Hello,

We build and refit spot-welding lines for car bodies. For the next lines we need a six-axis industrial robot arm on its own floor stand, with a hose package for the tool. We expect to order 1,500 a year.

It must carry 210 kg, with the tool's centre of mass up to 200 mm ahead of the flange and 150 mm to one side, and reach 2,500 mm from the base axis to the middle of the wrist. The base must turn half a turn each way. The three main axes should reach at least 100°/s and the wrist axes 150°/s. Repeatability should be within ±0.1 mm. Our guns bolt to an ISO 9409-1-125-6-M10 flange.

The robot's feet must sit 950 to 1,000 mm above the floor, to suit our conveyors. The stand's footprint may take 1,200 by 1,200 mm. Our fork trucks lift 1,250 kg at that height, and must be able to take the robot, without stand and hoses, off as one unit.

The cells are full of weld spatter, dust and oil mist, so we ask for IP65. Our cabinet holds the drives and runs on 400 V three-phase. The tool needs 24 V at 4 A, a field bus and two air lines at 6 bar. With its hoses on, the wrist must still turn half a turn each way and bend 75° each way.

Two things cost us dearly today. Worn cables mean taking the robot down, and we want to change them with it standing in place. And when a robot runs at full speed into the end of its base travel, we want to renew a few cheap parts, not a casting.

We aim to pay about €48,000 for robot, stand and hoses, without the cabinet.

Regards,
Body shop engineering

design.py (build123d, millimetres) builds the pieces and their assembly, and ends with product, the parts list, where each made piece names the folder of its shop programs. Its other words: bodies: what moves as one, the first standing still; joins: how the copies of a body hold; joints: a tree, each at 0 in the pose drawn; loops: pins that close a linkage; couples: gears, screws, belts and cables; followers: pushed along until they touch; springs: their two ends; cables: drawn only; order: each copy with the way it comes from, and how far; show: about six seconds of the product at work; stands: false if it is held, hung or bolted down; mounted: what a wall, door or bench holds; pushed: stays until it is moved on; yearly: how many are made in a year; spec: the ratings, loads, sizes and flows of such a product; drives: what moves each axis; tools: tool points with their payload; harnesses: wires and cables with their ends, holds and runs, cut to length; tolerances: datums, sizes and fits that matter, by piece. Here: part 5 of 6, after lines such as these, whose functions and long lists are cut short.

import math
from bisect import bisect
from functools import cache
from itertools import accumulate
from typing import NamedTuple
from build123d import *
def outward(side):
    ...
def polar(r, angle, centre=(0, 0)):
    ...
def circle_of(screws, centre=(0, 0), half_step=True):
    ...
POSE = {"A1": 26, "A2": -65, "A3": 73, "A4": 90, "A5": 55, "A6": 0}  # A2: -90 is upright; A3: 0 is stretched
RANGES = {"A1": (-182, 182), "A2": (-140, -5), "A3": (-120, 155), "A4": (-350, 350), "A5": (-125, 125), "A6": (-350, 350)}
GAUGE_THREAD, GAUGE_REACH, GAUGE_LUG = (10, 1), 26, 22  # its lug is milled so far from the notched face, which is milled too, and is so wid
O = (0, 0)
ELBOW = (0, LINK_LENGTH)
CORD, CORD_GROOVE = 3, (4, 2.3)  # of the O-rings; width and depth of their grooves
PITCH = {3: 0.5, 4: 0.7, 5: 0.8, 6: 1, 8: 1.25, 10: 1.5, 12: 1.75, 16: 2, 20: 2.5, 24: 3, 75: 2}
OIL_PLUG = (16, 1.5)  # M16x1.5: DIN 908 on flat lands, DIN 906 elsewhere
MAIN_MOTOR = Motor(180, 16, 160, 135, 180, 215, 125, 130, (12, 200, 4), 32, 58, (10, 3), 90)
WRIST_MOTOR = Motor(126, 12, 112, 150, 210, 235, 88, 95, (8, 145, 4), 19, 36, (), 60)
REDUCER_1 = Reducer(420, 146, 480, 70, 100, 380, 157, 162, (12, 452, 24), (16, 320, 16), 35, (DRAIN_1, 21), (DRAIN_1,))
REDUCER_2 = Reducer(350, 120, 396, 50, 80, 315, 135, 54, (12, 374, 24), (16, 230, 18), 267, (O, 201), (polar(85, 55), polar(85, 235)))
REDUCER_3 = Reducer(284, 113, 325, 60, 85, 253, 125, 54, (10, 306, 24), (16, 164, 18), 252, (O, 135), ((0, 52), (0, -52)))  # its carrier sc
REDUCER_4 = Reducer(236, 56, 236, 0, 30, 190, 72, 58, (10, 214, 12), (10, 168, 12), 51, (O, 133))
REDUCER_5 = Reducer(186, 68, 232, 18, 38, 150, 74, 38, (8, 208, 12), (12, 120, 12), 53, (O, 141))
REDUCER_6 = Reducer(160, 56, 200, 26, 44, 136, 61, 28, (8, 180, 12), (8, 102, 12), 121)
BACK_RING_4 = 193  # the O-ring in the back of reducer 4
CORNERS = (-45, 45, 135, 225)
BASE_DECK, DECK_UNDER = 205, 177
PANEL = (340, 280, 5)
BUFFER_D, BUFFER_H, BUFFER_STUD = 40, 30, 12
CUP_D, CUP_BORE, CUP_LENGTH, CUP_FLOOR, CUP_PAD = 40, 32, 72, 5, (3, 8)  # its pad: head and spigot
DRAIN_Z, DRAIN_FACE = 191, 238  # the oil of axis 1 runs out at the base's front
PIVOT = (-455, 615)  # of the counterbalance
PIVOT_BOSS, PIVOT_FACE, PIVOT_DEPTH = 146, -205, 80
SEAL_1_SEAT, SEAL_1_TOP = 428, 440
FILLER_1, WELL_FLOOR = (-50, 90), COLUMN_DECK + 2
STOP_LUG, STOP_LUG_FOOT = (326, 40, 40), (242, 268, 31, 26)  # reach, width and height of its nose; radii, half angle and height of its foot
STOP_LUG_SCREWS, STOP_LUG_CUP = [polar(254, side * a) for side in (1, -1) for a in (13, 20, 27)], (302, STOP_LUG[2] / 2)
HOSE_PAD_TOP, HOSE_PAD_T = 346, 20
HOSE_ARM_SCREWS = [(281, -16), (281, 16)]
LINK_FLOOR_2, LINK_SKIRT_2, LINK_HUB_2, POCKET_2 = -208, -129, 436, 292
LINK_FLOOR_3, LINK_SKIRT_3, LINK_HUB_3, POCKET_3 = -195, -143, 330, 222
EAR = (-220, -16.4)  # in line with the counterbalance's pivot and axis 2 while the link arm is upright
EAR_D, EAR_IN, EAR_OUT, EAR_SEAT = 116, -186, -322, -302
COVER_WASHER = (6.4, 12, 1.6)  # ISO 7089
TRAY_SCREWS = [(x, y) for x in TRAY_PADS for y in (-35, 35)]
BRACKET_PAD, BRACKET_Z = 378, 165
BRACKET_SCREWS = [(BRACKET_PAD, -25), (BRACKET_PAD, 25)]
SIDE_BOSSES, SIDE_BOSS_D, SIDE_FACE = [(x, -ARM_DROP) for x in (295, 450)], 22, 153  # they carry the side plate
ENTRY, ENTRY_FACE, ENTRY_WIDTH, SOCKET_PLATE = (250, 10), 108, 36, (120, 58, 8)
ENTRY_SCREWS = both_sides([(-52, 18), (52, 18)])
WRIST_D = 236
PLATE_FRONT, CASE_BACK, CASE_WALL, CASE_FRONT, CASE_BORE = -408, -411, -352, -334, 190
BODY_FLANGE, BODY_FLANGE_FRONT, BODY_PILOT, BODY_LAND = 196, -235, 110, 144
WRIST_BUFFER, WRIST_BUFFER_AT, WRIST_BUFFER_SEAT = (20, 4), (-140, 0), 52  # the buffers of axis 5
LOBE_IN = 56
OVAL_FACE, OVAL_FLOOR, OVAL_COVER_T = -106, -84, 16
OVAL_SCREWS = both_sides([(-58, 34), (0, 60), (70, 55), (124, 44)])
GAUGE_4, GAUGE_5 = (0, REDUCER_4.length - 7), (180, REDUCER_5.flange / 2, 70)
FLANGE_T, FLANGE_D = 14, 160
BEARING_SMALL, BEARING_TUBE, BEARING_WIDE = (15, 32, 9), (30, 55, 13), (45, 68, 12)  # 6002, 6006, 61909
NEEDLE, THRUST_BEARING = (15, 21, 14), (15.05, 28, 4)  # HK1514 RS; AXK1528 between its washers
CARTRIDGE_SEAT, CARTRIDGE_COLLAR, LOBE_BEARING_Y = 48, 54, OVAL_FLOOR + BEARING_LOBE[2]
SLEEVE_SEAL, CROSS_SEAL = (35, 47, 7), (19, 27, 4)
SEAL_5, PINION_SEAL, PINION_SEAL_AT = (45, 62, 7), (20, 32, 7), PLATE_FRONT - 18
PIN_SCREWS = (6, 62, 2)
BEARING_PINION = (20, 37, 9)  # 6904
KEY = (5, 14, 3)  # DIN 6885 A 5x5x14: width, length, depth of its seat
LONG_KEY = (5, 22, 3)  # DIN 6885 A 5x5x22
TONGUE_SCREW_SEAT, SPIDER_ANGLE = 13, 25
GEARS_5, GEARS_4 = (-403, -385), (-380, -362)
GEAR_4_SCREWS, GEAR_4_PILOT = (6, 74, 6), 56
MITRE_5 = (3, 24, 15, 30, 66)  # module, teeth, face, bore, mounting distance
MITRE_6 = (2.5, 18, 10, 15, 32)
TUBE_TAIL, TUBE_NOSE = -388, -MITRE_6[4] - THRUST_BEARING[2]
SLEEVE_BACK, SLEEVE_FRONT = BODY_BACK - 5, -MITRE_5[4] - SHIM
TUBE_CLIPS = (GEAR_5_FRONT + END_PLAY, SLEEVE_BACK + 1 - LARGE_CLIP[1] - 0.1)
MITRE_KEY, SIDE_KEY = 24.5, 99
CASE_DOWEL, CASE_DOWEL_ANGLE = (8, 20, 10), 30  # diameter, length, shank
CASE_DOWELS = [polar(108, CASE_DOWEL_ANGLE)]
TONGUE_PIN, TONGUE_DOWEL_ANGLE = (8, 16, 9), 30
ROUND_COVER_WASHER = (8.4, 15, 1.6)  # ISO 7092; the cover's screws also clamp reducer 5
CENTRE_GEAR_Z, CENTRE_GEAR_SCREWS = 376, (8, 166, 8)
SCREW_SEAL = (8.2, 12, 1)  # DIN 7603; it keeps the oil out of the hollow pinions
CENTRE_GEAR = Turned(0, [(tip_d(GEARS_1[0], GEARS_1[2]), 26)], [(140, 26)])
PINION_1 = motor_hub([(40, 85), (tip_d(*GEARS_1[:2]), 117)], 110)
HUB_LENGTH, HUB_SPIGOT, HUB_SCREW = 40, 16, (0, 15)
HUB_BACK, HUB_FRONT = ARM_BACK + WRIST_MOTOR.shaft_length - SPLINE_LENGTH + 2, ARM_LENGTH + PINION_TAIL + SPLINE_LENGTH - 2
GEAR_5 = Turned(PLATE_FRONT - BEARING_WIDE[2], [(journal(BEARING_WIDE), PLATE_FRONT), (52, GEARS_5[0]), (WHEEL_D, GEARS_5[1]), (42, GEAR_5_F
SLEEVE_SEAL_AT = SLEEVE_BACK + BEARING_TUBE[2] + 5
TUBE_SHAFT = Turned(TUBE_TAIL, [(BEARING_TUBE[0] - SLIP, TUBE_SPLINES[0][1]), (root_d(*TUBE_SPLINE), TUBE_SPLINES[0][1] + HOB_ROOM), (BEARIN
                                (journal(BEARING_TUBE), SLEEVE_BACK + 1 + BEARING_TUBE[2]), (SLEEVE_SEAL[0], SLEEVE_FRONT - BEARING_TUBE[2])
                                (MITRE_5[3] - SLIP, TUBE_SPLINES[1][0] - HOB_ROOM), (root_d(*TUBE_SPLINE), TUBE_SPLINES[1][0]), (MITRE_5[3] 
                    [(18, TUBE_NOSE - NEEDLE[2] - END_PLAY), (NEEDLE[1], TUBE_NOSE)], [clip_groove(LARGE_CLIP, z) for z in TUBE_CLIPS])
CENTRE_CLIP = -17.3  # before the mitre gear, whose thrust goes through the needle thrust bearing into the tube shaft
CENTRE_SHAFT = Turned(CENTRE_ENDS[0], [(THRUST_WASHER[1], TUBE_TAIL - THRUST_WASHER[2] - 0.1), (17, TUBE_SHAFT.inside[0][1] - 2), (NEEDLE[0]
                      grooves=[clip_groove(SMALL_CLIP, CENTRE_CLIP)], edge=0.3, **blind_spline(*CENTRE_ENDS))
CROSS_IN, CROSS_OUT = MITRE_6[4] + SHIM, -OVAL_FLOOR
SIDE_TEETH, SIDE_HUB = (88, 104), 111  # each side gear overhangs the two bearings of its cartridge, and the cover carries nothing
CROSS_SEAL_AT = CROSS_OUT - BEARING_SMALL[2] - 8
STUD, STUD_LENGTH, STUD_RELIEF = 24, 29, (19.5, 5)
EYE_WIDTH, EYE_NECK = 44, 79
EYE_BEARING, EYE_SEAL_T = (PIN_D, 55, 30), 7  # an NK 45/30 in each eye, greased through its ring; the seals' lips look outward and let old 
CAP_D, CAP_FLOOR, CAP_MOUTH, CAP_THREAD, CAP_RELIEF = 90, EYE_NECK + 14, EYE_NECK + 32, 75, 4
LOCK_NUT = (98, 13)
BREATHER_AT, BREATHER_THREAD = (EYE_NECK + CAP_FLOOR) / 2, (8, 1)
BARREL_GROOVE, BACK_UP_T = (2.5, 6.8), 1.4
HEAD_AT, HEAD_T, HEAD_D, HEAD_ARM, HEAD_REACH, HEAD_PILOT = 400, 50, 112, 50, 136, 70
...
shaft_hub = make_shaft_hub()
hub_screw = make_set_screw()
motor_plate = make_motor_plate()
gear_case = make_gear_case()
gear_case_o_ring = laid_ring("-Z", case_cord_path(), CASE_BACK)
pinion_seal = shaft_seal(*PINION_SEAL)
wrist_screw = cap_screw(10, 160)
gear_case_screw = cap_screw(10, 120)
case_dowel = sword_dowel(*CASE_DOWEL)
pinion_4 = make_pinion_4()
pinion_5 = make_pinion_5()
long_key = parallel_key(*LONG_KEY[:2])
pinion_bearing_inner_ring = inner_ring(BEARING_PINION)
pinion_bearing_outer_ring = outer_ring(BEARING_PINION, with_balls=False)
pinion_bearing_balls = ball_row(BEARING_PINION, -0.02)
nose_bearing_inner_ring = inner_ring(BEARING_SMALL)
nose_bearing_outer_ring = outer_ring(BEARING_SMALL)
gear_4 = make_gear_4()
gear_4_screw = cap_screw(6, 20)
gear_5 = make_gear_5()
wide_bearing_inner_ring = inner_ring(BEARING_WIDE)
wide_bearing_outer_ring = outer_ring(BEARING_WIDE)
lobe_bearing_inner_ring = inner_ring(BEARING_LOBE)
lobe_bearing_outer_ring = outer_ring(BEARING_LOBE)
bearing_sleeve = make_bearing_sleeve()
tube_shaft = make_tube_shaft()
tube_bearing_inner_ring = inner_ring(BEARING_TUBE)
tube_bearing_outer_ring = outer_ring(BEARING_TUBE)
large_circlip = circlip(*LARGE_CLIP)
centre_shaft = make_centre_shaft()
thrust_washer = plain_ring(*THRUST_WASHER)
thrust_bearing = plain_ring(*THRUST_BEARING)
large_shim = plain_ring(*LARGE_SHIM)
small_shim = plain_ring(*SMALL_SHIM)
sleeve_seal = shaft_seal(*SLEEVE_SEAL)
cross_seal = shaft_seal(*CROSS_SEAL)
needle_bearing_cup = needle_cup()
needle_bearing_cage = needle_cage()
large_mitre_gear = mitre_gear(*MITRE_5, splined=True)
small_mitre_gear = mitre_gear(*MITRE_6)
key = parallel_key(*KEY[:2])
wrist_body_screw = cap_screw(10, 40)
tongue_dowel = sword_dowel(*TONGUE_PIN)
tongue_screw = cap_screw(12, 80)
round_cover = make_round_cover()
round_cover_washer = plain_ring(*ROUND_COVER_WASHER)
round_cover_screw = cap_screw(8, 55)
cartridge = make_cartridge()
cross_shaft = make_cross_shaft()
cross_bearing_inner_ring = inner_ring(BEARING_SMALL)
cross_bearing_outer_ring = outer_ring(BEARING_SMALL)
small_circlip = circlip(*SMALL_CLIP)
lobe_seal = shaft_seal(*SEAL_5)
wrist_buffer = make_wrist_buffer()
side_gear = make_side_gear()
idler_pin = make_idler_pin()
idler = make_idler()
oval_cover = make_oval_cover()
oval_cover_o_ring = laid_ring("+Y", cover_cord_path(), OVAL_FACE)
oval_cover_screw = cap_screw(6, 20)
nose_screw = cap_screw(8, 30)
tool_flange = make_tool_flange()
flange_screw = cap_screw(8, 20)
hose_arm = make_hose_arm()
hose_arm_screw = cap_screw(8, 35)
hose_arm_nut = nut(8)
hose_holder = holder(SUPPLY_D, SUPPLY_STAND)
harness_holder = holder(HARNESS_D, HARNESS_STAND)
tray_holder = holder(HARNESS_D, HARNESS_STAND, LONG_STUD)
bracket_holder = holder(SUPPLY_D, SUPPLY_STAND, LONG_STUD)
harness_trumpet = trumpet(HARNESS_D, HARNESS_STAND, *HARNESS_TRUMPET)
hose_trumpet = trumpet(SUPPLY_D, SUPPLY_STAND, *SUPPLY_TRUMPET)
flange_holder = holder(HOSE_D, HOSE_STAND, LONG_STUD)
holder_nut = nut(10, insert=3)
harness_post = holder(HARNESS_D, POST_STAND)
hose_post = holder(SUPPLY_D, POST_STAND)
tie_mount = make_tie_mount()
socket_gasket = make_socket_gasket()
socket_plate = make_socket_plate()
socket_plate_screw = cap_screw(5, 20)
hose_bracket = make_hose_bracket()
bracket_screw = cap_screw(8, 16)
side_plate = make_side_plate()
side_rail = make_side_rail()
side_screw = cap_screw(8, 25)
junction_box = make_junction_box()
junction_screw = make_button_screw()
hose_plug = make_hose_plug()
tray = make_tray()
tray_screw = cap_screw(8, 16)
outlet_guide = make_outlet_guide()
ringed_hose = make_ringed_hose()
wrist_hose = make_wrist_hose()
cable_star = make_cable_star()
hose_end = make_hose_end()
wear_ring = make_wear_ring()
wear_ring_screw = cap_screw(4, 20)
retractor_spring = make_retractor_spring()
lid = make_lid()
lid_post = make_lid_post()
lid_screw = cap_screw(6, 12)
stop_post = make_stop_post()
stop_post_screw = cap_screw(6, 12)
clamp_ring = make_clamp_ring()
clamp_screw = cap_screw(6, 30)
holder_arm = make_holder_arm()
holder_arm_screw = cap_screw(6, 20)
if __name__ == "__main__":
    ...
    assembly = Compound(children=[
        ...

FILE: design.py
        *[place * power_socket for place in (*POWER_SOCKETS[2:], ARM_SOCKETS[0])],  # Power socket
        *[place * resolver_socket for place in RESOLVER_SOCKETS[:2]],  # Resolver socket
        *[place * resolver_socket for place in (*RESOLVER_SOCKETS[2:], ARM_SOCKETS[1])],  # Resolver socket
        *[motor * on("-Z", p, -MAIN_MOTOR.flange_t) * main_motor_screw for motor in MOTORS[:2] for p in circle_of(MAIN_MOTOR.screws)],  # Main motor screw
        *[MOTORS[2] * on("-Z", p, -MAIN_MOTOR.flange_t) * main_motor_screw for p in circle_of(MAIN_MOTOR.screws)],  # Main motor screw
        *[motor * on("-Z", p, -WRIST_MOTOR.flange_t) * wrist_motor_screw for motor in MOTORS[3:] for p in circle_of(WRIST_MOTOR.screws)],  # Wrist motor screw
        *[BASE * on("-Z", p, DECK_UNDER) * base_screw for p in circle_of(REDUCER_1.carrier_screws)],  # Base screw
        *[CASES[0] * on("+Z", p, REDUCER_1.flange_to) * column_screw for p in circle_of(REDUCER_1.case_screws)],  # Column screw
        COLUMN * Pos(0, 0, CENTRE_GEAR_Z) * centre_gear,  # Centre gear-1
        *[COLUMN * on("+Z", p, CENTRE_GEAR_Z + CENTRE_GEAR.outside[0][1]) * centre_gear_screw for p in circle_of(CENTRE_GEAR_SCREWS)],  # Centre gear screw
        COLUMN * on("-Z", O, SEAL_1_SEAT) * tube_seal,  # Tube seal-1
        ROTORS[0] * pinion_1,  # Pinion 1-1
        ROTORS[1] * input_shaft_2,  # Input shaft 2-1
        ROTORS[2] * input_shaft_3,  # Input shaft 3-1
        ROTORS[0] * Pos(0, 0, PINION_1.inside[1][1] + SCREW_SEAL[2]) * pinion_screw,  # Pinion screw-1
        ROTORS[1] * Pos(0, 0, PINION_1.inside[1][1] + SCREW_SEAL[2]) * pinion_screw,  # Pinion screw-2
        ROTORS[2] * Pos(0, 0, PINION_1.inside[1][1] + SCREW_SEAL[2]) * pinion_screw,  # Pinion screw-3
        ROTORS[0] * Pos(0, 0, PINION_1.inside[1][1]) * pinion_screw_washer,  # Pinion screw washer-1
        ROTORS[1] * Pos(0, 0, PINION_1.inside[1][1]) * pinion_screw_washer,  # Pinion screw washer-2
        ROTORS[2] * Pos(0, 0, PINION_1.inside[1][1]) * pinion_screw_washer,  # Pinion screw washer-3
        *[CASES[1] * on("+Z", p, REDUCER_2.flange_to) * shoulder_case_screw for p in circle_of(REDUCER_2.case_screws)],  # Shoulder case screw
        *[LINK_ARM * on("-Y", p, LINK_FLOOR_2) * shoulder_screw for p in circle_of(REDUCER_2.carrier_screws)],  # Shoulder screw
        *[CASES[2] * on("+Z", p, REDUCER_3.flange_to) * elbow_case_screw for p in circle_of(REDUCER_3.case_screws)],  # Elbow case screw
        *[LINK_ARM * on("-Y", p, LINK_FLOOR_3) * elbow_screw for p in circle_of(REDUCER_3.carrier_screws, ELBOW)],  # Elbow screw
        FOREARM * on("-Y", O, -34) * elbow_seal,  # Elbow seal-1
        *[LINK_ARM * on("-Y", p, LINK_FLOOR_2) * oil_plug for p in REDUCER_2.ports],  # Oil plug
        *[LINK_ARM * on("-Y", p, LINK_FLOOR_3) * oil_plug for p in ELBOW_PORTS],  # Oil plug
        BASE * on("+X", (0, DRAIN_Z), DRAIN_FACE) * taper_plug,  # Taper plug-1
        COLUMN * on("+Z", FILLER_1, WELL_FLOOR) * taper_plug,  # Taper plug-2
        *[WRIST_CASE * on("+X") * on(side, CASE_PLUG, outward(side) * (WRIST_D / 2 - 0.5)) * taper_plug for side in CASE_PLUG_SIDES],  # Taper plug
        *[place * taper_plug for place in DRAINS],  # Taper plug
        *[place * port_washer for place in END_PORTS],  # Port washer
        END_PORTS[0] * ON_SEAL * filling_coupling,  # Filling coupling-1
        END_PORTS[1] * ON_SEAL * burst_plug,  # Burst plug-1
        STOP_LUG_AT * stop_lug,  # Stop lug-1
        *[STOP_LUG_AT * on("+Z", p, STOP_LUG_FOOT[3]) * stop_lug_screw for p in STOP_LUG_SCREWS],  # Stop lug screw
        *[place * crush_cup for place in CUPS],  # Crush cup
        *[place * Pos(0, 0, CUP_FLOOR) * cup_screw for place in CUPS],  # Cup screw
        *[place * Pos(0, 0, CUP_LENGTH) * cup_pad for place in CUPS],  # Cup pad
        *[place * stop_buffer for place in BUFFERS],  # Stop buffer
        *[place * gauge_cartridge for place in GAUGES],  # Gauge cartridge
        LINK_ARM * shoulder_cover,  # Shoulder cover-1
        LINK_ARM * elbow_cover,  # Elbow cover-1
        *[place * cover_washer for place in COVER_SCREWS],  # Cover washer
        *[place * Pos(0, 0, COVER_WASHER[2]) * cover_screw for place in COVER_SCREWS],  # Cover screw
        COLUMN * on("-Y", PIVOT, PIVOT_FACE) * pivot_pin,  # Pivot pin-1
        COLUMN * on("-Y", PIVOT, PIVOT_FACE - PIVOT_PIN.outside[-1][1]) * retainer,  # Retainer-1
        COLUMN * on("-Y", PIVOT, PIVOT_FACE - PIVOT_PIN.outside[-1][1] - RETAINER_T) * retainer_screw,  # Retainer screw-1
        LINK_ARM * on("-Y", EAR, EAR_SEAT) * rod_pin,  # Rod pin-1
        *[LINK_ARM * on("-Y", p, EAR_SEAT - 8) * rod_pin_screw for p in circle_of(PIN_SCREWS, EAR)],  # Rod pin screw
        EYES[0] * cylinder_eye,  # Cylinder eye-1
        EYES[1] * rod_eye,  # Rod eye-1
        *[place * Pos(0, 0, -EYE_BEARING[2] / 2) * eye_bearing for place in EYES],  # Eye bearing
        *[place * on(side) * Pos(0, 0, EYE_BEARING[2] / 2) * eye_seal for place in EYES for side in ("+Z", "-Z")],  # Eye seal
        *[place * grease_nipple for place in NIPPLES],  # Grease nipple
        CYLINDER * on("+X") * barrel_end,  # Barrel end-1
        CYLINDER * on("+X") * barrel,  # Barrel-1
        CYLINDER * on("+X", O, CAP_MOUTH) * barrel_nut,  # Barrel nut-1
        CYLINDER * on("-Z", (BREATHER_AT, 0), -CAP_D / 2) * breather,  # Breather-1
        HEAD * Pos(0, 0, BARREL_GROOVE[0]) * back_up_ring,  # Back-up ring-1

        HEAD * Pos(0, 0, (sum(BARREL_GROOVE) + BACK_UP_T) / 2) * barrel_o_ring,  # Barrel O-ring-1
        HEAD * cylinder_head,  # Cylinder head-1
        HEAD * Pos(0, 0, ROD_SEAL_GROOVE[1] - ROD_SEAL[2]) * rod_seal,  # Rod seal-1
        HEAD * Pos(0, 0, WIPER_AT) * rod_wiper,  # Rod wiper-1
        HEAD * Pos(0, 0, ROD_BUSH_AT) * guide_bush,  # Guide bush-1
        *[HEAD * on("+Z", p, HEAD_T) * head_screw for p in HEAD_SCREWS],  # Head screw
        *[place * accumulator_washer for place in ACCUMULATOR_PORTS],  # Accumulator washer
        *[place * ON_SEAL * accumulator for place in ACCUMULATOR_PORTS],  # Accumulator
        GAUGE_PORT * gauge_washer,  # Gauge washer-1
        GAUGE_PORT * ON_SEAL * pressure_gauge,  # Pressure gauge-1
        ROD_AT * piston_rod,  # Piston rod-1
        ROD_AT * piston,  # Piston-1
        ROD_AT * Pos(0, 0, sum(ROD.grooves[2][1:]) / 2) * piston_o_ring,  # Piston O-ring-1
        ROD_AT * Pos(0, 0, PISTON.grooves[0][1]) * piston_seal,  # Piston seal-1
        SHAFT_AT[0] * Pos(0, 0, HUB_BACK + HUB_LENGTH) * shaft_tube,  # Shaft tube-1
        SHAFT_AT[1] * Pos(0, 0, HUB_BACK + HUB_LENGTH) * shaft_tube,  # Shaft tube-2
        SHAFT_AT[0] * on("+Z", O, HUB_BACK) * shaft_hub,  # Shaft hub-1
        SHAFT_AT[0] * on("-Z", O, HUB_FRONT) * shaft_hub,  # Shaft hub-2
        SHAFT_AT[1] * on("+Z", O, HUB_BACK) * shaft_hub,  # Shaft hub-3
        SHAFT_AT[1] * on("-Z", O, HUB_FRONT) * shaft_hub,  # Shaft hub-4
        *[place * Pos(0, 0, HUB_BACK) * on("+X", HUB_SCREW, WRIST_MOTOR.shaft / 2) * hub_screw for place in SHAFT_AT],  # Hub screw
        WRIST_CASE * on("+X") * motor_plate,  # Motor plate-1
        WRIST_CASE * on("+X") * gear_case,  # Gear case-1
        WRIST_CASE * on("+X", CASE_DOWELS[0], CASE_BACK - CASE_DOWEL[2], CASE_DOWEL_ANGLE) * case_dowel,  # Case dowel-1
        WRIST_CASE * on("+X") * gear_case_o_ring,  # Gear case O-ring-1
        *[place * Pos(0, 0, PINION_SEAL_AT) * pinion_seal for place in PINION_AT],  # Pinion seal
        *[CASES[3] * on("+Z", p, REDUCER_4.flange_to) * wrist_screw for p in WRIST_LONG],  # Wrist screw
        *[CASES[3] * on("+Z", p, REDUCER_4.flange_to) * gear_case_screw for p in WRIST_SHORT],  # Gear case screw
        PINION_AT[0] * pinion_4,  # Pinion 4-1
        PINION_AT[1] * pinion_5,  # Pinion 5-1
        PINION_AT[0] * Pos(0, 0, PLATE_FRONT - BEARING_PINION[2]) * pinion_bearing_inner_ring,  # Pinion bearing inner ring-1
        PINION_AT[1] * Pos(0, 0, PLATE_FRONT - BEARING_PINION[2]) * pinion_bearing_inner_ring,  # Pinion bearing inner ring-2
        PINION_AT[0] * Pos(0, 0, PLATE_FRONT - BEARING_PINION[2]) * pinion_bearing_outer_ring,  # Pinion bearing outer ring-1
        PINION_AT[1] * Pos(0, 0, PLATE_FRONT - BEARING_PINION[2]) * pinion_bearing_outer_ring,  # Pinion bearing outer ring-2
        PINION_AT[0] * Pos(0, 0, PLATE_FRONT - BEARING_PINION[2]) * pinion_bearing_balls,  # Pinion bearing balls-1
        PINION_AT[1] * Pos(0, 0, PLATE_FRONT - BEARING_PINION[2]) * pinion_bearing_balls,  # Pinion bearing balls-2
        PINION_AT[0] * Pos(0, 0, CASE_WALL) * nose_bearing_inner_ring,  # Nose bearing inner ring-1
        PINION_AT[1] * Pos(0, 0, CASE_WALL) * nose_bearing_inner_ring,  # Nose bearing inner ring-2
        PINION_AT[0] * Pos(0, 0, CASE_WALL) * nose_bearing_outer_ring,  # Nose bearing outer ring-1
        PINION_AT[1] * Pos(0, 0, CASE_WALL) * nose_bearing_outer_ring,  # Nose bearing outer ring-2
        WRIST_CASE * on("+X") * gear_4,  # Gear 4-1
        *[WRIST_CASE * on("+X") * on("-Z", p, GEARS_4[0] + 7) * gear_4_screw for p in circle_of(GEAR_4_SCREWS)],  # Gear 4 screw
        WRIST * on("+X") * gear_5,  # Gear 5-1
        WRIST * on("+X", O, GEAR_5.start) * wide_bearing_inner_ring,  # Wide bearing inner ring-1
        WRIST * on("+X", O, GEAR_5.start) * wide_bearing_outer_ring,  # Wide bearing outer ring-1
        WRIST * on("-Y", O, LOBE_BEARING_Y) * lobe_bearing_inner_ring,  # Lobe bearing inner ring-1
        WRIST * on("-Y", O, LOBE_BEARING_Y) * lobe_bearing_outer_ring,  # Lobe bearing outer ring-1
        WRIST * on("+X") * bearing_sleeve,  # Bearing sleeve-1
        WRIST * on("+X") * tube_shaft,  # Tube shaft-1
        WRIST * on("+X", O, SLEEVE_BACK + 1) * tube_bearing_inner_ring,  # Tube bearing inner ring-1
        WRIST * on("+X", O, SLEEVE_FRONT - BEARING_TUBE[2]) * tube_bearing_inner_ring,  # Tube bearing inner ring-2
        WRIST * on("+X", O, SLEEVE_BACK + 1) * tube_bearing_outer_ring,  # Tube bearing outer ring-1
        WRIST * on("+X", O, SLEEVE_FRONT - BEARING_TUBE[2]) * tube_bearing_outer_ring,  # Tube bearing outer ring-2
        *[WRIST * on("+X", O, z + 0.05) * large_circlip for z in TUBE_CLIPS],  # Large circlip
        WRIST * on("+X") * centre_shaft,  # Centre shaft-1
        WRIST * on("+X", O, CENTRE_SHAFT.outside[0][1]) * thrust_washer,  # Thrust washer-1
        WRIST * on("+X", O, TUBE_NOSE) * thrust_bearing,  # Thrust bearing-1
        WRIST * on("-X", O, SLEEVE_SEAL_AT + SLEEVE_SEAL[2]) * sleeve_seal,  # Sleeve seal-1
        WRIST * on("+X", O, TUBE_SHAFT.inside[0][1]) * needle_bearing_cup,  # Needle bearing cup-1
        IDLER_AT * Pos(0, 0, SIDE_TEETH[0] + 2) * needle_bearing_cup,  # Needle bearing cup-2
        WRIST * on("+X", O, TUBE_SHAFT.inside[0][1]) * needle_bearing_cage,  # Needle bearing cage-1
        IDLER_AT * Pos(0, 0, SIDE_TEETH[0] + 2) * needle_bearing_cage,  # Needle bearing cage-2
        WRIST * on("-X") * large_mitre_gear,  # Large mitre gear-1
        WRIST * on("+Y", O, 0, 180 / MITRE_5[1]) * large_mitre_gear,  # Large mitre gear-2
        WRIST * on("-X") * small_mitre_gear,  # Small mitre gear-1
        CROSS_AT[0] * small_mitre_gear,  # Small mitre gear-2
        CROSS_AT[1] * small_mitre_gear,  # Small mitre gear-3
        INPUT_6 * small_mitre_gear,  # Small mitre gear-4
        WRIST * on("+X") * Pos(NEEDLE[0] / 2 - KEY[2], 0, -MITRE_KEY) * key,  # Key-1
        *[place * Pos(BEARING_SMALL[0] / 2 - KEY[2], 0, MITRE_KEY) * key for place in (*CROSS_AT, INPUT_6)],  # Key
        *[place * Pos(BEARING_SMALL[0] / 2 - LONG_KEY[2], 0, SIDE_KEY) * long_key for place in CROSS_AT],  # Long key
        *[WRIST * on(side) * Pos(0, 0, MITRE_5[4]) * large_shim for side in ("-X", "+Y")],  # Large shim
        *[place * Pos(0, 0, MITRE_6[4]) * small_shim for place in (*CROSS_AT, INPUT_6)],  # Small shim
        *[WRIST * on("+X", p, BODY_FLANGE_FRONT) * wrist_body_screw for p in circle_of(REDUCER_4.carrier_screws)],  # Wrist body screw
        CARRIERS[4] * on("+Z", TONGUE_DOWEL, REDUCER_5.length - TONGUE_PIN[2], TONGUE_DOWEL_ANGLE) * tongue_dowel,  # Tongue dowel-1
        *[CARRIERS[4] * on("-Z", p, TONGUE_SCREW_SEAT) * tongue_screw for p in TONGUE_SCREWS],  # Tongue screw
        CASES[4] * on("-Z", O, REDUCER_5.flange_from) * round_cover,  # Round cover-1
        *[place * round_cover_washer for place in ROUND_COVER_SCREWS],  # Round cover washer
        *[place * Pos(0, 0, ROUND_COVER_WASHER[2]) * round_cover_screw for place in ROUND_COVER_SCREWS],  # Round cover screw
        CROSS_AT[0] * cartridge,  # Cartridge-1
        CROSS_AT[1] * cartridge,  # Cartridge-2
        CROSS_AT[0] * cross_shaft,  # Cross shaft-1
        CROSS_AT[1] * cross_shaft,  # Cross shaft-2
        *[CROSS_AT[0] * Pos(0, 0, z) * cross_bearing_inner_ring for z in (CROSS_IN, CROSS_OUT - BEARING_SMALL[2])],  # Cross bearing inner ring
        *[CROSS_AT[1] * Pos(0, 0, z) * cross_bearing_inner_ring for z in (CROSS_IN, CROSS_OUT - BEARING_SMALL[2])],  # Cross bearing inner ring
        *[CROSS_AT[0] * Pos(0, 0, z) * cross_bearing_outer_ring for z in (CROSS_IN, CROSS_OUT - BEARING_SMALL[2])],  # Cross bearing outer ring
        *[CROSS_AT[1] * Pos(0, 0, z) * cross_bearing_outer_ring for z in (CROSS_IN, CROSS_OUT - BEARING_SMALL[2])],  # Cross bearing outer ring
        CROSS_AT[0] * Pos(0, 0, CROSS_OUT + 0.05) * small_circlip,  # Small circlip-1
        CROSS_AT[1] * Pos(0, 0, CROSS_OUT + 0.05) * small_circlip,  # Small circlip-2
        WRIST * on("+X", O, CENTRE_CLIP) * small_circlip,  # Small circlip-3
        CROSS_AT[0] * Pos(0, 0, CROSS_SEAL_AT) * cross_seal,  # Cross seal-1
        SWING * on("-Y", O, -LOBE_IN - 0.5) * lobe_seal,  # Lobe seal-1
        *[WRIST * on(side, WRIST_BUFFER_AT, outward(side) * WRIST_BUFFER_SEAT) * wrist_buffer for side in ("+Z", "-Z")],  # Wrist buffer
        CROSS_AT[0] * side_gear,  # Side gear-1
        CROSS_AT[1] * side_gear,  # Side gear-2
        IDLER_AT * idler_pin,  # Idler pin-1
        IDLER_AT * idler,  # Idler-1
        CROSS_AT[0] * Pos(0, 0, SIDE_HUB + 0.05) * small_circlip,  # Small circlip-4
        CROSS_AT[1] * Pos(0, 0, SIDE_HUB + 0.05) * small_circlip,  # Small circlip-5
        SWING * oval_cover,  # Oval cover-1
        SWING * oval_cover_o_ring,  # Oval cover O-ring-1
        *[SWING * on("-Y", p, OVAL_FACE - OVAL_COVER_T + 6) * oval_cover_screw for p in OVAL_SCREWS],  # Oval cover screw
        *[CASES[5] * on("+Z", p, REDUCER_6.flange_to) * nose_screw for p in circle_of(REDUCER_6.case_screws)],  # Nose screw
        TOOL_AT * tool_flange,  # Tool flange-1
        *[TOOL_AT * on("+Z", p, FLANGE_T - 8.5) * flange_screw for p in circle_of(REDUCER_6.carrier_screws)],  # Flange screw
        HOSE_ARM_AT * hose_arm,  # Hose arm-1
        *[HOSE_ARM_AT * on("-Z", p, HOSE_PAD_TOP - HOSE_PAD_T) * hose_arm_screw for p in HOSE_ARM_SCREWS],  # Hose arm screw
        *[HOSE_ARM_AT * on("+Z", p, HOSE_PAD_TOP + ARM_SHEET) * hose_arm_nut for p in HOSE_ARM_SCREWS],  # Hose arm nut
        *[place * hose_holder for place in ON_LINK[:2]],  # Hose holder
        ON_TAIL[2] * harness_holder,  # Harness holder-1
        ON_LINK[2] * harness_holder,  # Harness holder-2
        ON_HOSE_ARM[0] * tray_holder,  # Tray holder-1
        *[place * tray_holder for place in ON_TRAY],  # Tray holder
        ON_HOSE_ARM[1] * bracket_holder,  # Bracket holder-1
        ON_BRACKET[0] * harness_trumpet,  # Harness trumpet-1
        ON_BRACKET[1] * hose_trumpet,  # Hose trumpet-1
        TOOL_HOLDER * flange_holder,  # Flange holder-1
        *[place * UNDER_SHEET * holder_nut for place in (*ON_BRACKET, *ON_TRAY, OUTLET_AT)],  # Holder nut
        *[place * UNDER_SHEET * holder_nut for place in ON_HOSE_ARM],  # Holder nut
        TOOL_HOLDER * on("-Z", O, -HOLDER_ARM_T) * holder_nut,  # Holder nut-9
        POSTS[0] * harness_post,  # Harness post-1
        POSTS[2] * harness_post,  # Harness post-2
        *[place * hose_post for place in (POSTS[1], *ON_TAIL[:2])],  # Hose post
        TIE_MOUNT_AT * tie_mount,  # Tie mount-1
        ENTRY_AT * socket_gasket,  # Socket gasket-1
        SOCKET_PLATE_AT * socket_plate,  # Socket plate-1
        *[SOCKET_PLATE_AT * on("+Z", p, SOCKET_PLATE[2]) * socket_plate_screw for p in ENTRY_SCREWS],  # Socket plate screw
        FOREARM * hose_bracket,  # Hose bracket-1
        *[FOREARM * on("+Z", p, BRACKET_Z + BRACKET_T) * bracket_screw for p in BRACKET_SCREWS],  # Bracket screw
        FOREARM * on("-Y", O, SIDE_FACE + SIDE_T) * side_plate,  # Side plate-1
        FOREARM * on("-Y", O, SIDE_FACE + SIDE_T + RAIL_T) * side_rail,  # Side rail-1
        *[FOREARM * on("+Y", p, SIDE_FACE + SIDE_T + RAIL_T) * side_screw for p in SIDE_BOSSES],  # Side screw
        FOREARM * junction_box,  # Junction box-1
        *[FOREARM * on("+Y", p, SIDE_FACE + SIDE_T) * junction_screw for p in JUNCTION_SCREWS],  # Junction screw
        PLUG_AT * hose_plug,  # Hose plug-1
        TRAY * tray,  # Tray-1
        *[TRAY * on("+Z", p, TRAY_T) * tray_screw for p in TRAY_SCREWS],  # Tray screw
        OUTLET_AT * outlet_guide,  # Outlet guide-1
        RETRACTOR * ringed_hose,  # Ringed hose-1
        WRIST_HOSE_AT * wrist_hose,  # Wrist hose-1
        RETRACTOR * Pos(0, 0, RINGED_HOSE[0]) * cable_star,  # Cable star-1
        TOOL_HOLDER * Pos(0, 0, HOSE_STAND) * hose_end,  # Hose end-1
        *[RETRACTOR * Pos(0, 0, x) * wear_ring for x in (SPRING_SEAT_AT, *WEAR_RINGS)],  # Wear ring
        *[RETRACTOR * Pos(0, 0, x) * on("+Y", RING_SCREW, RING_SCREW_SEAT) * wear_ring_screw for x in (SPRING_SEAT_AT, *WEAR_RINGS)],  # Wear ring screw
        RETRACTOR * Pos(0, 0, SPRING_ENDS[0]) * retractor_spring,  # Retractor spring-1
        TRAY * Pos(0, 0, TRAY_T) * lid,  # Lid-1
        *[TRAY * on("+Z", p, TRAY_T) * lid_post for p in LID_SCREWS],  # Lid post
        *[TRAY * on("-Z", p) * lid_screw for p in LID_SCREWS],  # Lid screw
        TRAY * on("+Z", STOP_POST, TRAY_T) * stop_post,  # Stop post-1
        TRAY * on("-Z", STOP_POST) * stop_post_screw,  # Stop post screw-1
        CLAMP_AT * clamp_ring,  # Clamp ring-1
        CLAMP_AT * on("+X", CLAMP_SCREW, 16) * clamp_screw,  # Clamp screw-1
        HOLDER_ARM_AT * holder_arm,  # Holder arm-1
        *[HOLDER_ARM_AT * on("+Z", p, HOLDER_ARM_T) * holder_arm_screw for p in HOLDER_ARM_SCREWS],  # Holder arm screw
    ])


# ---- The product
IRON, CAST_ALUMINIUM, ALUMINIUM, SHEET_ALUMINIUM = "ductile iron", "aluminium A356", "aluminium 6061-T6", "aluminium 5052-H32"
MILD, WELDABLE, C45, ALLOY, GEAR_STEEL = "mild steel S235", "structural steel S355", "steel C45", "alloy steel 42CrMo4", "case-hardening steel 16MnCr5"
ORANGE, BLACK, GREY, BOX_GREY, BRACKET_GREY, MOTOR_BLACK, PALE = "#f56e0a paint", "#262626 paint", "#62645f paint", "#55575b paint", "#7b7d80 paint", "#222324 paint", "#c8c8c8 paint"
ORANGE_PLASTIC, DARK_PLASTIC, RUBBER, STEEL, DARK_STEEL, ZINC = "#f56e0a plastic", "#2a2a2a plastic", "black rubber", "ground steel", "blackened steel", "zinc steel"
MAIN_SERVO = "AC servo motor 400 V 7 kW, 22 N m at 18 A, 65 N m peak, 5500 rpm at most, with 24 V brake, resolver and shaft seal"
WRIST_SERVO = "AC servo motor 400 V 3.5 kW, 11 N m at 9 A, 30 N m peak, 5500 rpm at most, with 24 V brake, resolver, splined shaft and shaft seal"
REDUCERS = [
    f"{kind}cycloidal reducer with main bearings, {rated} N m, ratio {reducer.ratio}"
    for kind, rated, reducer in (("hollow ", 3900, REDUCER_1), ("", 7000, REDUCER_2), ("", 4900, REDUCER_3), ("hollow ", 1400, REDUCER_4), ("", 1400, REDUCER_5), ("", 780, REDUCER_6))
]


def made(folder, material, finish, **more):
    return {"folder": folder, "material": material, "finish": finish, **more}


def bought(name, material=None, finish=None, grams=None, threads=None, **more):
    return {key: value for key, value in dict(bought=name, material=material, finish=finish, grams=grams, threads=threads, **more).items() if value}


def bought_ring(inside, grams):
    return bought(f"O-ring {inside} x {CORD}, FKM", "rubber", RUBBER, grams)


def thread(d, a, b, centre=O, axis="Z", male=False, pitch=0):
    return {"male": male, "d": d, "pitch": pitch or PITCH[d], "from": list(spot(axis, centre, a)), "to": list(spot(axis, centre, b))}


def plug_thread(length):
    return thread(OIL_PLUG[0], 0, -length, male=True, pitch=OIL_PLUG[1])


def carrier_threads(reducer):
    return [thread(reducer.carrier_screws[0], reducer.length, reducer.length - carrier_thread(reducer), p) for p in circle_of(reducer.carrier_screws)]


def copies(name, last, first=1):
    return [f"{name}-{k}" for k in range(first, last + 1)]


def point(frame, x=0, y=0, z=0):
    return [round(v, 4) for v in (frame * Pos(x, y, z)).position]


def way(frame, side):
    return [round(v, 8) for v in (frame * Pos(ALONG[side[1]] * outward(side))).position - frame.position]


def put(names, frame, side, travel=150):
    return {"put": [names] if isinstance(names, str) else names, "from": way(frame, side), "travel": travel}


def led_in(names, frame, *moves):
    """Comes in by several straight moves, given in the frame from its place outward."""
    return {"put": names, "path": [[round(b - a, 4) for a, b in zip(point(frame), point(frame, *move))] for move in moves]}


def screwed_in(name, places, first, last):
    return [put(f"{name}-{k}", places[k - 1], "+Z", 30) for k in range(first, last + 1)]


def at_feet(name, each, lift):
    return [led_in(copies(name, each * (k + 1), each * k + 1), BASE, (0, 0, lift), polar(500, angle)) for k, angle in enumerate(CORNERS)]


def round_the_wrist(name, frame, points, lift):
    return [led_in([f"{name}-{k + 1}"], frame, (lift, 0, 0), (0, 2 * y, 2 * z)) for k, (y, z) in enumerate(points)]


def group(name, first, *steps):
    return {"group": name, "steps": [{"put": [first] if isinstance(first, str) else first}, *steps]}


def rings(name, k):
    return [f"{name} inner ring-{k}", f"{name} outer ring-{k}", *[f"{name} balls-{k}"] * (name == "Pinion bearing")]


def needles(k):
    return [f"Needle bearing cup-{k}", f"Needle bearing cage-{k}"]


def reducer_parts(k):
    return [f"Reducer {k} {part}" for part in ("case-1", "bearing-1", "bearing-2", "seal-1", "carrier-1", "input-1")]


def ring_steps(k):
    """A reducer gets its O-rings."""
    at = CASES[k - 1]
    return [put(f"Case O-ring {k}-1", at, "-Z"), *[put("Case O-ring 5-2", at, "+Z")] * (k == 5), *[put(f"Carrier O-ring {k}-1", at, "+Z")] * (k < 6)]


def motor_parts(k):
    return [f"{'Main' if k < 4 else 'Wrist'} {part}-{(k - 1) % 3 + 1}" for part in ("stator", "brake", "resolver", "rotor")]


def motor_steps(k, pinion=None):
    """The motor gets its sockets, its O-ring and its pinion or connecting shaft, and is screwed on."""
    steps = [put(f"Power socket-{k}", POWER_SOCKETS[k - 1], "+Z", 40), put(f"Resolver socket-{k}", RESOLVER_SOCKETS[k - 1], "+Z", 60),
             put(f"{'Main' if k < 4 else 'Wrist'} motor O-ring-{(k - 1) % 3 + 1}", MOTORS[k - 1], "+Z")]
    if pinion:
        steps += [put(pinion, MOTORS[k - 1], "+Z"), put(f"Pinion screw washer-{k}", MOTORS[k - 1], "+Z"), put(f"Pinion screw-{k}", MOTORS[k - 1], "+Z", 200)]
    if k in (4, 5):
        steps += [put(f"@connecting shaft {k - 3}", MOTORS[k - 1], "+Z"), put(f"Hub screw-{k - 3}", SHAFT_AT[k - 4], "+X", 80)]
    if k == 6:
        steps += [put("Tie mount-1", TIE_MOUNT_AT, "+Z", 40)]
    first = (k - 1) % 3 * 4 + 1
    screws = copies("Main motor screw" if k < 4 else "Wrist motor screw", first + 3, first)
    return [group(f"motor {k}", motor_parts(k), *steps), put(f"@motor {k}", MOTORS[k - 1], "-Z", 780 if k in (4, 5) else 450), put(screws, MOTORS[k - 1], "-Z", 320)]


def cartridge_steps(k):
    at = CROSS_AT[k - 1]
    return [
        group(f"cartridge {k}", f"Cartridge-{k}", put(rings("Cross bearing", 2 * k - 1), at, "-Z"), put(f"Cross shaft-{k}", at, "+Z"), *[put("Cross seal-1", at, "+Z")] * (k == 1),
              put(rings("Cross bearing", 2 * k), at, "+Z"), put(f"Small circlip-{k}", at, "+Z"), put(f"Small shim-{k}", at, "-Z"), put(f"Long key-{k}", at, "+X", 40),
              led_in([f"Key-{k + 1}"], at, (4, 0, 0), (0, 0, -40)), put(f"Small mitre gear-{k + 1}", at, "-Z")),
        put(f"@cartridge {k}", at, "+Z"),
    ]


def hinge(name, carrier, moves, frame, side="+Z", **more):
    return {"name": name, "type": "hinge", "on": carrier, "moves": moves, "at": point(frame), "axis": way(frame, side), **more}


def slide(*where, **more):
    return hinge(*where, type="slide", **more)


def main_axis(name, carrier, moves, frame, side):
    return hinge(name, carrier, moves, frame, side, range=[end - POSE[name] for end in RANGES[name]])


def couple(follows, drive, ratio, follower, driver, **more):
    return {"follows": follows, "drive": drive, "ratio": ratio, "between": [follower, driver], **more}


def drive(k, rated, peak, speed, **more):
    return {"joint": f"A{k}", "by": motor_parts(k)[::3], "rated": rated, "peak": peak, "speed": speed, "brake": True, **more}


EYE_THREADS = [thread(STUD, EYE_NECK, EYE_NECK - EYE_JIG[0].depth, O, "X")]
# Screws in reducers, counterbalance and stop lug are of grade 12.9, those of the stop keeper 10.9, the others 8.8; those without a lock nut are set with thread locker.
PIECES = {
    "Floor plate": made("floor_plate", MILD, GREY),
    "Pedestal shell": made("pedestal_shell", MILD, GREY),
    "Top plate": made("top_plate", MILD, GREY),
    "Anchor": bought("bonded floor anchor M20 with nut and washer", "steel", ZINC, 350),
    "Foot plate": made("foot_plate", MILD, BLACK),
    "Foot plate screw": bought("ISO4017 M16x45", finish=ZINC),
    "Locating pin": bought("hardened locating pin 20 p6 x 60 with tapered nose, round", "steel", STEEL, 140),
    "Sword pin": bought("hardened locating pin 20 p6 x 60 with tapered nose, flat-sided", "steel", STEEL, 100),
    "Base": made("base", IRON, BLACK),
    "Foot washer": bought("washer ISO 7089 size 24, 300 HV", "steel", ZINC, 32),
    "Foot bolt": bought("ISO4017 M24x55", finish=ZINC),
    "Cable tube": made("cable_tube", C45, STEEL),
    "Tube O-ring": bought("O-ring 117 x 3, FKM", "rubber", RUBBER, 5),
    "Trailing stop": made("trailing_stop", ALLOY, STEEL),
    "Stop keeper": made("stop_keeper", WELDABLE, BLACK),
    "Keeper screw": bought("ISO4017 M12x30"),
    "Stop hood": made("stop_hood", MILD, BLACK),
    "Hood screw": bought("ISO7380 M6x12"),
    "Bottom sheet": made("bottom_sheet", MILD, BLACK),
    "Bottom screw": bought("ISO7380 M6x12"),
    "Connector panel": made("connector_panel", MILD, BLACK),
    "Panel gasket": made("panel_gasket", "rubber NBR", RUBBER),
    "Cable transit": bought("split multi-cable transit 150 for thirteen cables and four lines, expanding, IP67", "rubber", RUBBER, 900),
    "Panel screw": bought("ISO4762 M6x20"),

    "Motor connector": bought("heavy-duty modular connector, six motor modules, 600 V 25 A, with hood", "aluminium", PALE, 900),
    "Data connector": bought("heavy-duty slim connector, 8 poles, 50 V 10 A, with hood", "aluminium", PALE, 220),
    "Supply connector": bought("hybrid bulkhead connector for tool power, signals and air", "aluminium", PALE, 180),
    "Connector screw": bought("ISO4762 M4x10"),
    "Earth bolt": bought("ISO4017 M8x30", finish=ZINC),
    "Earth nut": bought("ISO4032 M8", finish=ZINC),
    "Earth washer": bought("washer ISO 7089 size 8", "steel", ZINC, 2),
    "Toothed washer": bought("toothed lock washer DIN 6797 A 8.4", "spring steel", ZINC, 0.6),
    "Earth screw": bought("ISO4762 M8x16", finish=ZINC),
    "Standoff": bought("hexagon standoff M3 x 10, male and female", "brass", "brass", 2, [thread(3, 0, -PANEL[2], male=True), thread(3, BOARD_LIFT, BOARD_LIFT - 7)]),
    "Converter board": made("converter_board", "FR4", "green plastic"),
    "Board screw": bought("ISO4762 M3x6"),
    "Column": made("column", IRON, ORANGE),
    "Link arm": made("link_arm", IRON, ORANGE),
    "Arm": made("arm", CAST_ALUMINIUM, ORANGE),
    "Wrist body": made("wrist_body", IRON, ORANGE),
    "Swing housing": made("swing_housing", IRON, ORANGE),
    "Reducer 1 case": bought(REDUCERS[0], "steel", BLACK, 24000),
    "Reducer 1 bearing": bought(REDUCERS[0], "bearing steel", STEEL, 2000),
    "Reducer 1 seal": bought(REDUCERS[0], "rubber", RUBBER, 150),
    "Reducer 1 carrier": bought(REDUCERS[0], "steel", DARK_STEEL, 66000, carrier_threads(REDUCER_1)),
    "Reducer 1 input": bought(REDUCERS[0], "steel", STEEL, 8000, [thread(8, -14, -2, p) for p in circle_of(CENTRE_GEAR_SCREWS)]),
    "Case O-ring 1": bought_ring(case_rings(REDUCER_1)[0], 17),
    "Carrier O-ring 1": bought_ring(REDUCER_1.face_ring[1] - CORD, 1),
    "Reducer 2 case": bought(REDUCERS[1], "steel", ORANGE, 16000),
    "Reducer 2 bearing": bought(REDUCERS[1], "bearing steel", STEEL, 1400),
    "Reducer 2 seal": bought(REDUCERS[1], "rubber", RUBBER, 110),
    "Reducer 2 carrier": bought(REDUCERS[1], "steel", DARK_STEEL, 52000, carrier_threads(REDUCER_2)),
    "Reducer 2 input": bought(REDUCERS[1], "steel", STEEL, 500),
    "Case O-ring 2": bought_ring(case_rings(REDUCER_2)[0], 14),
    "Carrier O-ring 2": bought_ring(REDUCER_2.face_ring[1] - CORD, 8),
    "Reducer 3 case": bought(REDUCERS[2], "steel", ORANGE, 11000),
    "Reducer 3 bearing": bought(REDUCERS[2], "bearing steel", STEEL, 1000),
    "Reducer 3 seal": bought(REDUCERS[2], "rubber", RUBBER, 70),
    "Reducer 3 carrier": bought(REDUCERS[2], "steel", DARK_STEEL, 35000, carrier_threads(REDUCER_3)),
    "Reducer 3 input": bought(REDUCERS[2], "steel", STEEL, 500),
    "Case O-ring 3": bought_ring(case_rings(REDUCER_3)[0], 11),
    "Carrier O-ring 3": bought_ring(REDUCER_3.face_ring[1] - CORD, 6),
    "Reducer 4 case": bought(REDUCERS[3], "steel", ORANGE, 6500, [thread(GAUGE_THREAD[0], REDUCER_4.carrier / 2 + GAUGE_REACH, REDUCER_4.carrier / 2 + 4, GAUGE_4, "Y", pitch=GAUGE_THREAD[1])]),
    "Reducer 4 bearing": bought(REDUCERS[3], "bearing steel", STEEL, 330),
    "Reducer 4 seal": bought(REDUCERS[3], "rubber", RUBBER, 30),
    "Reducer 4 carrier": bought(REDUCERS[3], "steel", ORANGE, 7500, carrier_threads(REDUCER_4)),
    "Reducer 4 input": bought(REDUCERS[3], "steel", STEEL, 900, [thread(6, GEARS_4[1] - CASE_FRONT, GEARS_4[1] - CASE_FRONT + 12, p) for p in circle_of(GEAR_4_SCREWS)]),
    "Case O-ring 4": bought_ring(BACK_RING_4 - CORD, 8),
    "Carrier O-ring 4": bought_ring(REDUCER_4.face_ring[1] - CORD, 5),
    "Reducer 5 case": bought(REDUCERS[4], "steel", ORANGE, 4400),
    "Reducer 5 bearing": bought(REDUCERS[4], "bearing steel", STEEL, 400),
    "Reducer 5 seal": bought(REDUCERS[4], "rubber", RUBBER, 30),
    "Reducer 5 carrier": bought(REDUCERS[4], "steel", DARK_STEEL, 6800),
    "Reducer 5 input": bought(REDUCERS[4], "steel", STEEL, 560),
    "Case O-ring 5": bought_ring(case_rings(REDUCER_5)[0], 8),
    "Carrier O-ring 5": bought_ring(REDUCER_5.face_ring[1] - CORD, 6),
    "Reducer 6 case": bought(REDUCERS[5], "steel", ORANGE, 3100),
    "Reducer 6 bearing": bought(REDUCERS[5], "bearing steel", STEEL, 270),
    "Reducer 6 seal": bought(REDUCERS[5], "rubber", RUBBER, 20),
    "Reducer 6 carrier": bought(REDUCERS[5], "steel", DARK_STEEL, 4900, carrier_threads(REDUCER_6)),
    "Reducer 6 input": bought(REDUCERS[5], "steel", STEEL, 200),
    "Case O-ring 6": bought_ring(case_rings(REDUCER_6)[0], 6),
    "Main stator": bought(MAIN_SERVO, "steel", MOTOR_BLACK, 13500),
    "Main brake": bought(MAIN_SERVO, "steel", MOTOR_BLACK, 4000, [thread(20, MAIN_MOTOR.body / 2, MAIN_MOTOR.body / 2 - 8, (0, power_socket_at(MAIN_MOTOR)), "X", pitch=1.5)]),
    "Main resolver": bought(MAIN_SERVO, "aluminium", MOTOR_BLACK, 900, [thread(16, MAIN_MOTOR.cap / 2, MAIN_MOTOR.cap / 2 - 8, (0, resolver_socket_at(MAIN_MOTOR)), "X", pitch=1.5)]),
    "Main rotor": bought(MAIN_SERVO, "steel", STEEL, 5600, [thread(8, MAIN_MOTOR.shaft_length, MAIN_MOTOR.shaft_length - 22)]),
    "Main motor O-ring": bought("O-ring 138 x 3, FKM", "rubber", RUBBER, 6),
    "Wrist stator": bought(WRIST_SERVO, "steel", MOTOR_BLACK, 6800),
    "Wrist brake": bought(WRIST_SERVO, "steel", MOTOR_BLACK, 2000, [thread(20, WRIST_MOTOR.body / 2, WRIST_MOTOR.body / 2 - 8, (0, power_socket_at(WRIST_MOTOR)), "X", pitch=1.5)]),
    "Wrist resolver": bought(WRIST_SERVO, "aluminium", MOTOR_BLACK, 500, [thread(16, WRIST_MOTOR.cap / 2, WRIST_MOTOR.cap / 2 - 8, (0, resolver_socket_at(WRIST_MOTOR)), "X", pitch=1.5)]),
    "Wrist rotor": bought(WRIST_SERVO, "steel", STEEL, 2700),
    "Wrist motor O-ring": bought("O-ring 103 x 3, FKM", "rubber", RUBBER, 4),
    "Power socket": bought("M23 angled motor socket, 6 poles, 630 V 28 A", "zinc", MOTOR_BLACK, 90, [thread(20, 0, -7, male=True, pitch=1.5)]),
    "Resolver socket": bought("M17 angled signal socket, 8 poles", "zinc", MOTOR_BLACK, 45, [thread(16, 0, -7, male=True, pitch=1.5)]),
    "Main motor screw": bought("ISO4762 M12x35"),
    "Wrist motor screw": bought("ISO4762 M8x25"),
    "Base screw": bought("ISO4762 M16x55"),
    "Column screw": bought("ISO4762 M12x50"),
    "Centre gear": made("centre_gear", ALLOY, STEEL),
    "Centre gear screw": bought("ISO4762 M8x35"),
    "Tube seal": bought("rotary shaft seal 120 x 150 x 12, FKM", "rubber", RUBBER, 110),
    "Pinion 1": made("pinion_1", ALLOY, STEEL),
    "Input shaft 2": made("input_shaft_2", GEAR_STEEL, STEEL),
    "Input shaft 3": made("input_shaft_3", GEAR_STEEL, STEEL),
    "Pinion screw": bought("ISO4762 M8x70"),
    "Pinion screw washer": bought("flat sealing ring DIN 7603 8 x 12 x 1, copper, for M8", "copper", "copper", 0.6),
    "Shoulder case screw": bought("ISO4762 M12x50"),
    "Shoulder screw": bought("ISO4762 M16x55"),
    "Elbow case screw": bought("ISO4762 M10x55"),
    "Elbow screw": bought("ISO4762 M16x50"),
    "Elbow seal": bought("rotary shaft seal 35 x 52 x 7, FKM", "rubber", RUBBER, 18),
    "Oil plug": bought("screw plug DIN908 M16x1.5, magnetic, with seal", "steel", ZINC, 22, [plug_thread(12)]),
    "Taper plug": bought("taper plug DIN906 M16x1.5, magnetic", "steel", ZINC, 12, [plug_thread(10)]),
    "Filling coupling": bought("test coupling M16x1.5 with check valve and cap, 630 bar", "steel", ZINC, 80, [plug_thread(12)]),
    "Burst plug": bought("screw plug M16x1.5 with rupture disc, 330 bar", "steel", ZINC, 45, [plug_thread(12)]),
    "Stop lug": made("stop_lug", ALLOY, ORANGE),
    "Stop lug screw": bought("ISO4762 M12x50"),
    "Crush cup": made("crush_cup", WELDABLE, ZINC),
    "Cup screw": bought("ISO4762 M8x20"),
    "Cup pad": bought("push-in buffer plug for tube 40 x 4, polyurethane", "rubber", RUBBER, 12),
    "Gauge cartridge": bought("zeroing gauge cartridge M10x1 with cap", "steel", ZINC, 22, [thread(GAUGE_THREAD[0], GAUGE_REACH, 4, male=True, pitch=GAUGE_THREAD[1])]),
    "Stop buffer": bought("polyurethane stop buffer 40 x 30 on a steel plate, stud M10 x 12", "rubber", RUBBER, 75, [thread(10, 0, -BUFFER_STUD, male=True)]),
    "Shoulder cover": made("shoulder_cover", "ABS", ORANGE_PLASTIC),
    "Elbow cover": made("elbow_cover", "ABS", ORANGE_PLASTIC),
    "Cover washer": bought("washer ISO 7089 size 6", "steel", ZINC, 1),
    "Cover screw": bought("ISO4762 M6x16"),
    "Pivot pin": made("pivot_pin", GEAR_STEEL, STEEL),
    "Retainer": made("retainer", MILD, BLACK),
    "Retainer screw": bought("ISO4762 M12x25"),
    "Rod pin": made("rod_pin", GEAR_STEEL, ORANGE),
    "Rod pin screw": bought("ISO4762 M6x20"),
    "Cylinder eye": made("cylinder_eye", C45, BLACK, threads=EYE_THREADS),
    "Rod eye": made("rod_eye", C45, ZINC, threads=EYE_THREADS),
    "Eye bearing": bought("needle roller bearing NK 45/30, 45 x 55 x 30, greased", "bearing steel", STEEL, 145),
    "Eye seal": bought("rotary shaft seal 45 x 55 x 7, NBR", "rubber", RUBBER, 12),
    "Grease nipple": bought("grease nipple DIN 71412 A M6", "steel", ZINC, 3, [thread(6, 0, -5.5, male=True)]),
    "Barrel end": made("barrel_end", ALLOY, BLACK, threads=[thread(STUD, EYE_NECK - STUD_RELIEF[1], BARREL_END.start, male=True), thread(CAP_THREAD, CAP_MOUTH, CAP_FLOOR + CAP_RELIEF)]),
    "Barrel nut": bought("slotted lock nut DIN 981 KM15, M75x2", "steel", DARK_STEEL, 280, [thread(CAP_THREAD, 0, LOCK_NUT[1])]),
    "Breather": bought("breather with a water-repellent 3 micron filter, M8x1", "steel", BLACK, 40, [thread(BREATHER_THREAD[0], 0, -7, male=True, pitch=BREATHER_THREAD[1])]),
    "Barrel": made("barrel", WELDABLE, BLACK, threads=[thread(CAP_THREAD, BARREL.start, BARREL.grooves[0][1], male=True)]),
    "Barrel O-ring": bought("O-ring 67 x 2, NBR 90 Shore", "rubber", RUBBER, 1),
    "Back-up ring": bought("slit back-up ring 67 x 70 x 1.4, PTFE", "PTFE", "white plastic", 1, flexible=True),
    "Accumulator washer": bought("bonded sealing washer 18.7 x 26 x 1.5, steel with NBR lip, 400 bar", "steel", ZINC, 3),
    "Port washer": bought("bonded sealing washer 16.7 x 24 x 1.5, steel with NBR lip, 400 bar", "steel", ZINC, 2),
    "Gauge washer": bought("bonded sealing washer 10.7 x 16 x 1.5, steel with NBR lip, 400 bar", "steel", ZINC, 1),
    "Cylinder head": made("cylinder_head", C45, BLACK),
    "Rod seal": bought("hydraulic rod seal 40 x 50 x 7, polyurethane u-cup, 400 bar", "rubber", RUBBER, 6),
    "Rod wiper": bought("press-in rod wiper 40 x 50 x 5, polyurethane", "rubber", RUBBER, 5),
    "Guide bush": bought("wrapped bronze bush 40 x 44 x 25", "bronze", "bronze", 57),
    "Head screw": bought("ISO4762 M10x65"),
    "Accumulator": bought("diaphragm accumulator 0.75 l, 330 bar, nitrogen", "steel", BLACK, 3900, [thread(PORT[0], 0, -9, male=True, pitch=PORT[1])]),
    "Pressure gauge": bought("back entry pressure gauge 50, 400 bar, M10x1", "steel", BLACK, 110, [thread(10, 0, -9, male=True, pitch=1)]),
    "Piston rod": made("piston_rod", ALLOY, "chrome", threads=[thread(STUD, -STUD_RELIEF[1], -STUD_LENGTH, male=True), thread(STUD, ROD_LENGTH + STUD_RELIEF[1], ROD_LENGTH + STUD_LENGTH, male=True)]),
    "Piston": made("piston", "cast iron", STEEL, threads=[thread(STUD, 0, -STUD_LENGTH)]),
    "Piston O-ring": bought("O-ring 37 x 2, NBR 90 Shore", "rubber", RUBBER, 1),
    "Piston seal": bought("piston seal 60 x 50 x 8, polyurethane, 400 bar", "rubber", RUBBER, 8),
    "Shaft tube": made("shaft_tube", WELDABLE, STEEL),
    "Shaft hub": made("shaft_hub", GEAR_STEEL, STEEL),
    "Hub screw": bought("set screw ISO 4026 M5x5", "steel", DARK_STEEL, 0.5, [thread(5, 5, 0, male=True)]),
    "Motor plate": made("motor_plate", IRON, ORANGE),
    "Gear case": made("gear_case", IRON, ORANGE),
    "Gear case O-ring": bought("O-ring 198 x 2, FKM", "rubber", RUBBER, 4),
    "Pinion seal": bought("rotary shaft seal 20 x 32 x 7, FKM", "rubber", RUBBER, 7),
    "Wrist screw": bought("ISO4762 M10x160"),
    "Gear case screw": bought("ISO4762 M10x120"),
    "Case dowel": bought("hardened diamond locating pin 8 s6 x 20, flat-sided", "steel", STEEL, 6),
    "Pinion 4": made("pinion_4", ALLOY, STEEL),
    "Pinion 5": made("pinion_5", ALLOY, STEEL),
    "Long key": bought("parallel key DIN 6885 A 5x5x22", "steel", STEEL, 4),
    "Pinion bearing inner ring": bought("ball bearing 61904 C3, 20 x 37 x 9", "bearing steel", STEEL, 12),
    "Pinion bearing outer ring": bought("ball bearing 61904 C3, 20 x 37 x 9", "bearing steel", STEEL, 18),
    "Pinion bearing balls": bought("ball bearing 61904 C3, 20 x 37 x 9", "bearing steel", STEEL, 8),
    "Nose bearing inner ring": bought("ball bearing 6002 C3, 15 x 32 x 9", "bearing steel", STEEL, 12),
    "Nose bearing outer ring": bought("ball bearing 6002 C3, 15 x 32 x 9", "bearing steel", STEEL, 18),
    "Gear 4": made("gear_4", ALLOY, STEEL),
    "Gear 4 screw": bought("ISO4762 M6x20"),
    "Gear 5": made("gear_5", ALLOY, STEEL),
    "Wide bearing inner ring": bought("ball bearing 61909 C3, 45 x 68 x 12", "bearing steel", STEEL, 52),
    "Wide bearing outer ring": bought("ball bearing 61909 C3, 45 x 68 x 12", "bearing steel", STEEL, 80),
    "Lobe bearing inner ring": bought("ball bearing 6209 C3, 45 x 85 x 19", "bearing steel", STEEL, 130),
    "Lobe bearing outer ring": bought("ball bearing 6209 C3, 45 x 85 x 19", "bearing steel", STEEL, 280),
    "Bearing sleeve": made("bearing_sleeve", C45, STEEL),
    "Tube shaft": made("tube_shaft", ALLOY, STEEL),
    "Tube bearing inner ring": bought("ball bearing 6006 C3, 30 x 55 x 13", "bearing steel", STEEL, 45),
    "Tube bearing outer ring": bought("ball bearing 6006 C3, 30 x 55 x 13", "bearing steel", STEEL, 70),
    "Large circlip": bought("shaft circlip DIN 471 30 x 1.5, groove 28.6 x 1.6", "spring steel", DARK_STEEL, 3, flexible=True),
    "Centre shaft": made("centre_shaft", GEAR_STEEL, STEEL),
    "Thrust washer": bought("thrust washer 17 x 26 x 1.5, sintered bronze", "bronze", "bronze", 4),
    "Thrust bearing": bought("needle thrust bearing AXK1528 with two graded washers, 15 x 28 x 4", "bearing steel", STEEL, 10),
    "Large shim": bought("shim ring DIN 988 30 x 42 x 0.5", "steel", STEEL, 3),
    "Small shim": bought("shim ring DIN 988 15 x 21 x 0.5", "steel", STEEL, 0.7),
    "Sleeve seal": bought("rotary shaft seal 35 x 47 x 7, FKM", "rubber", RUBBER, 12),
    "Cross seal": bought("rotary shaft seal 19 x 27 x 4, FKM", "rubber", RUBBER, 2),
    "Needle bearing cup": bought("needle rollers in a drawn cup with one lip, 15 x 21 x 14", "bearing steel", STEEL, 6),
    "Needle bearing cage": bought("needle rollers in a drawn cup with one lip, 15 x 21 x 14", "bearing steel", STEEL, 6),
    "Large mitre gear": bought("mitre gear module 3, 24 teeth, splined bore 30, hardened and lapped in pairs", "steel", STEEL, 310),
    "Small mitre gear": bought("mitre gear module 2.5, 18 teeth, bore 15, hardened and lapped in pairs", "steel", STEEL, 85),
    "Key": bought("parallel key DIN 6885 A 5x5x14", "steel", STEEL, 2),
    "Wrist body screw": bought("ISO4762 M10x40"),
    "Tongue dowel": bought("hardened diamond locating pin 8 s6 x 16, flat-sided", "steel", STEEL, 5),
    "Tongue screw": bought("ISO4762 M12x80"),
    "Round cover": made("round_cover", ALUMINIUM, ORANGE),
    "Round cover washer": bought("washer ISO 7092 size 8, 300 HV", "steel", DARK_STEEL, 2),
    "Round cover screw": bought("ISO4762 M8x55"),
    "Cartridge": made("cartridge", ALLOY, STEEL),
    "Cross shaft": made("cross_shaft", ALLOY, STEEL),
    "Cross bearing inner ring": bought("ball bearing 6002 C3, 15 x 32 x 9", "bearing steel", STEEL, 12),
    "Cross bearing outer ring": bought("ball bearing 6002 C3, 15 x 32 x 9", "bearing steel", STEEL, 18),
    "Small circlip": bought("shaft circlip DIN 471 15 x 1, groove 14.3 x 1.1", "spring steel", DARK_STEEL, 1, flexible=True),
    "Lobe seal": bought("rotary shaft seal 45 x 62 x 7, FKM", "rubber", RUBBER, 22),
    "Wrist buffer": bought("rubber stop buffer 20 x 4, stud M5 x 5", "rubber", RUBBER, 5, [thread(5, 0, -5, male=True)]),
    "Side gear": made("side_gear", ALLOY, STEEL),
    "Idler pin": made("idler_pin", GEAR_STEEL, STEEL),
    "Idler": made("idler", ALLOY, STEEL),
    "Oval cover": made("oval_cover", CAST_ALUMINIUM, ORANGE),
    "Oval cover O-ring": bought("O-ring 155 x 2, FKM", "rubber", RUBBER, 3),
    "Oval cover screw": bought("ISO4762 M6x20"),
    "Nose screw": bought("ISO4762 M8x30"),
    "Tool flange": made("tool_flange", ALLOY, DARK_STEEL),
    "Flange screw": bought("ISO4762 M8x20"),
    "Hose arm": made("hose_arm", MILD, BLACK),
    "Hose arm screw": bought("ISO4762 M8x35"),
    "Hose arm nut": bought("ISO4032 M8"),
    "Hose holder": bought("hinged conduit clamp 69 on an M10 stud", "PA6-GF30", DARK_PLASTIC, 170, [thread(10, 0, -SHORT_STUD, male=True)]),
    "Harness holder": bought("hinged conduit clamp 48 on an M10 stud", "PA6-GF30", DARK_PLASTIC, 110, [thread(10, 0, -SHORT_STUD, male=True)]),
    "Tray holder": bought("hinged conduit clamp 48 on a long M10 stud", "PA6-GF30", DARK_PLASTIC, 115, [thread(10, 0, -LONG_STUD, male=True)]),
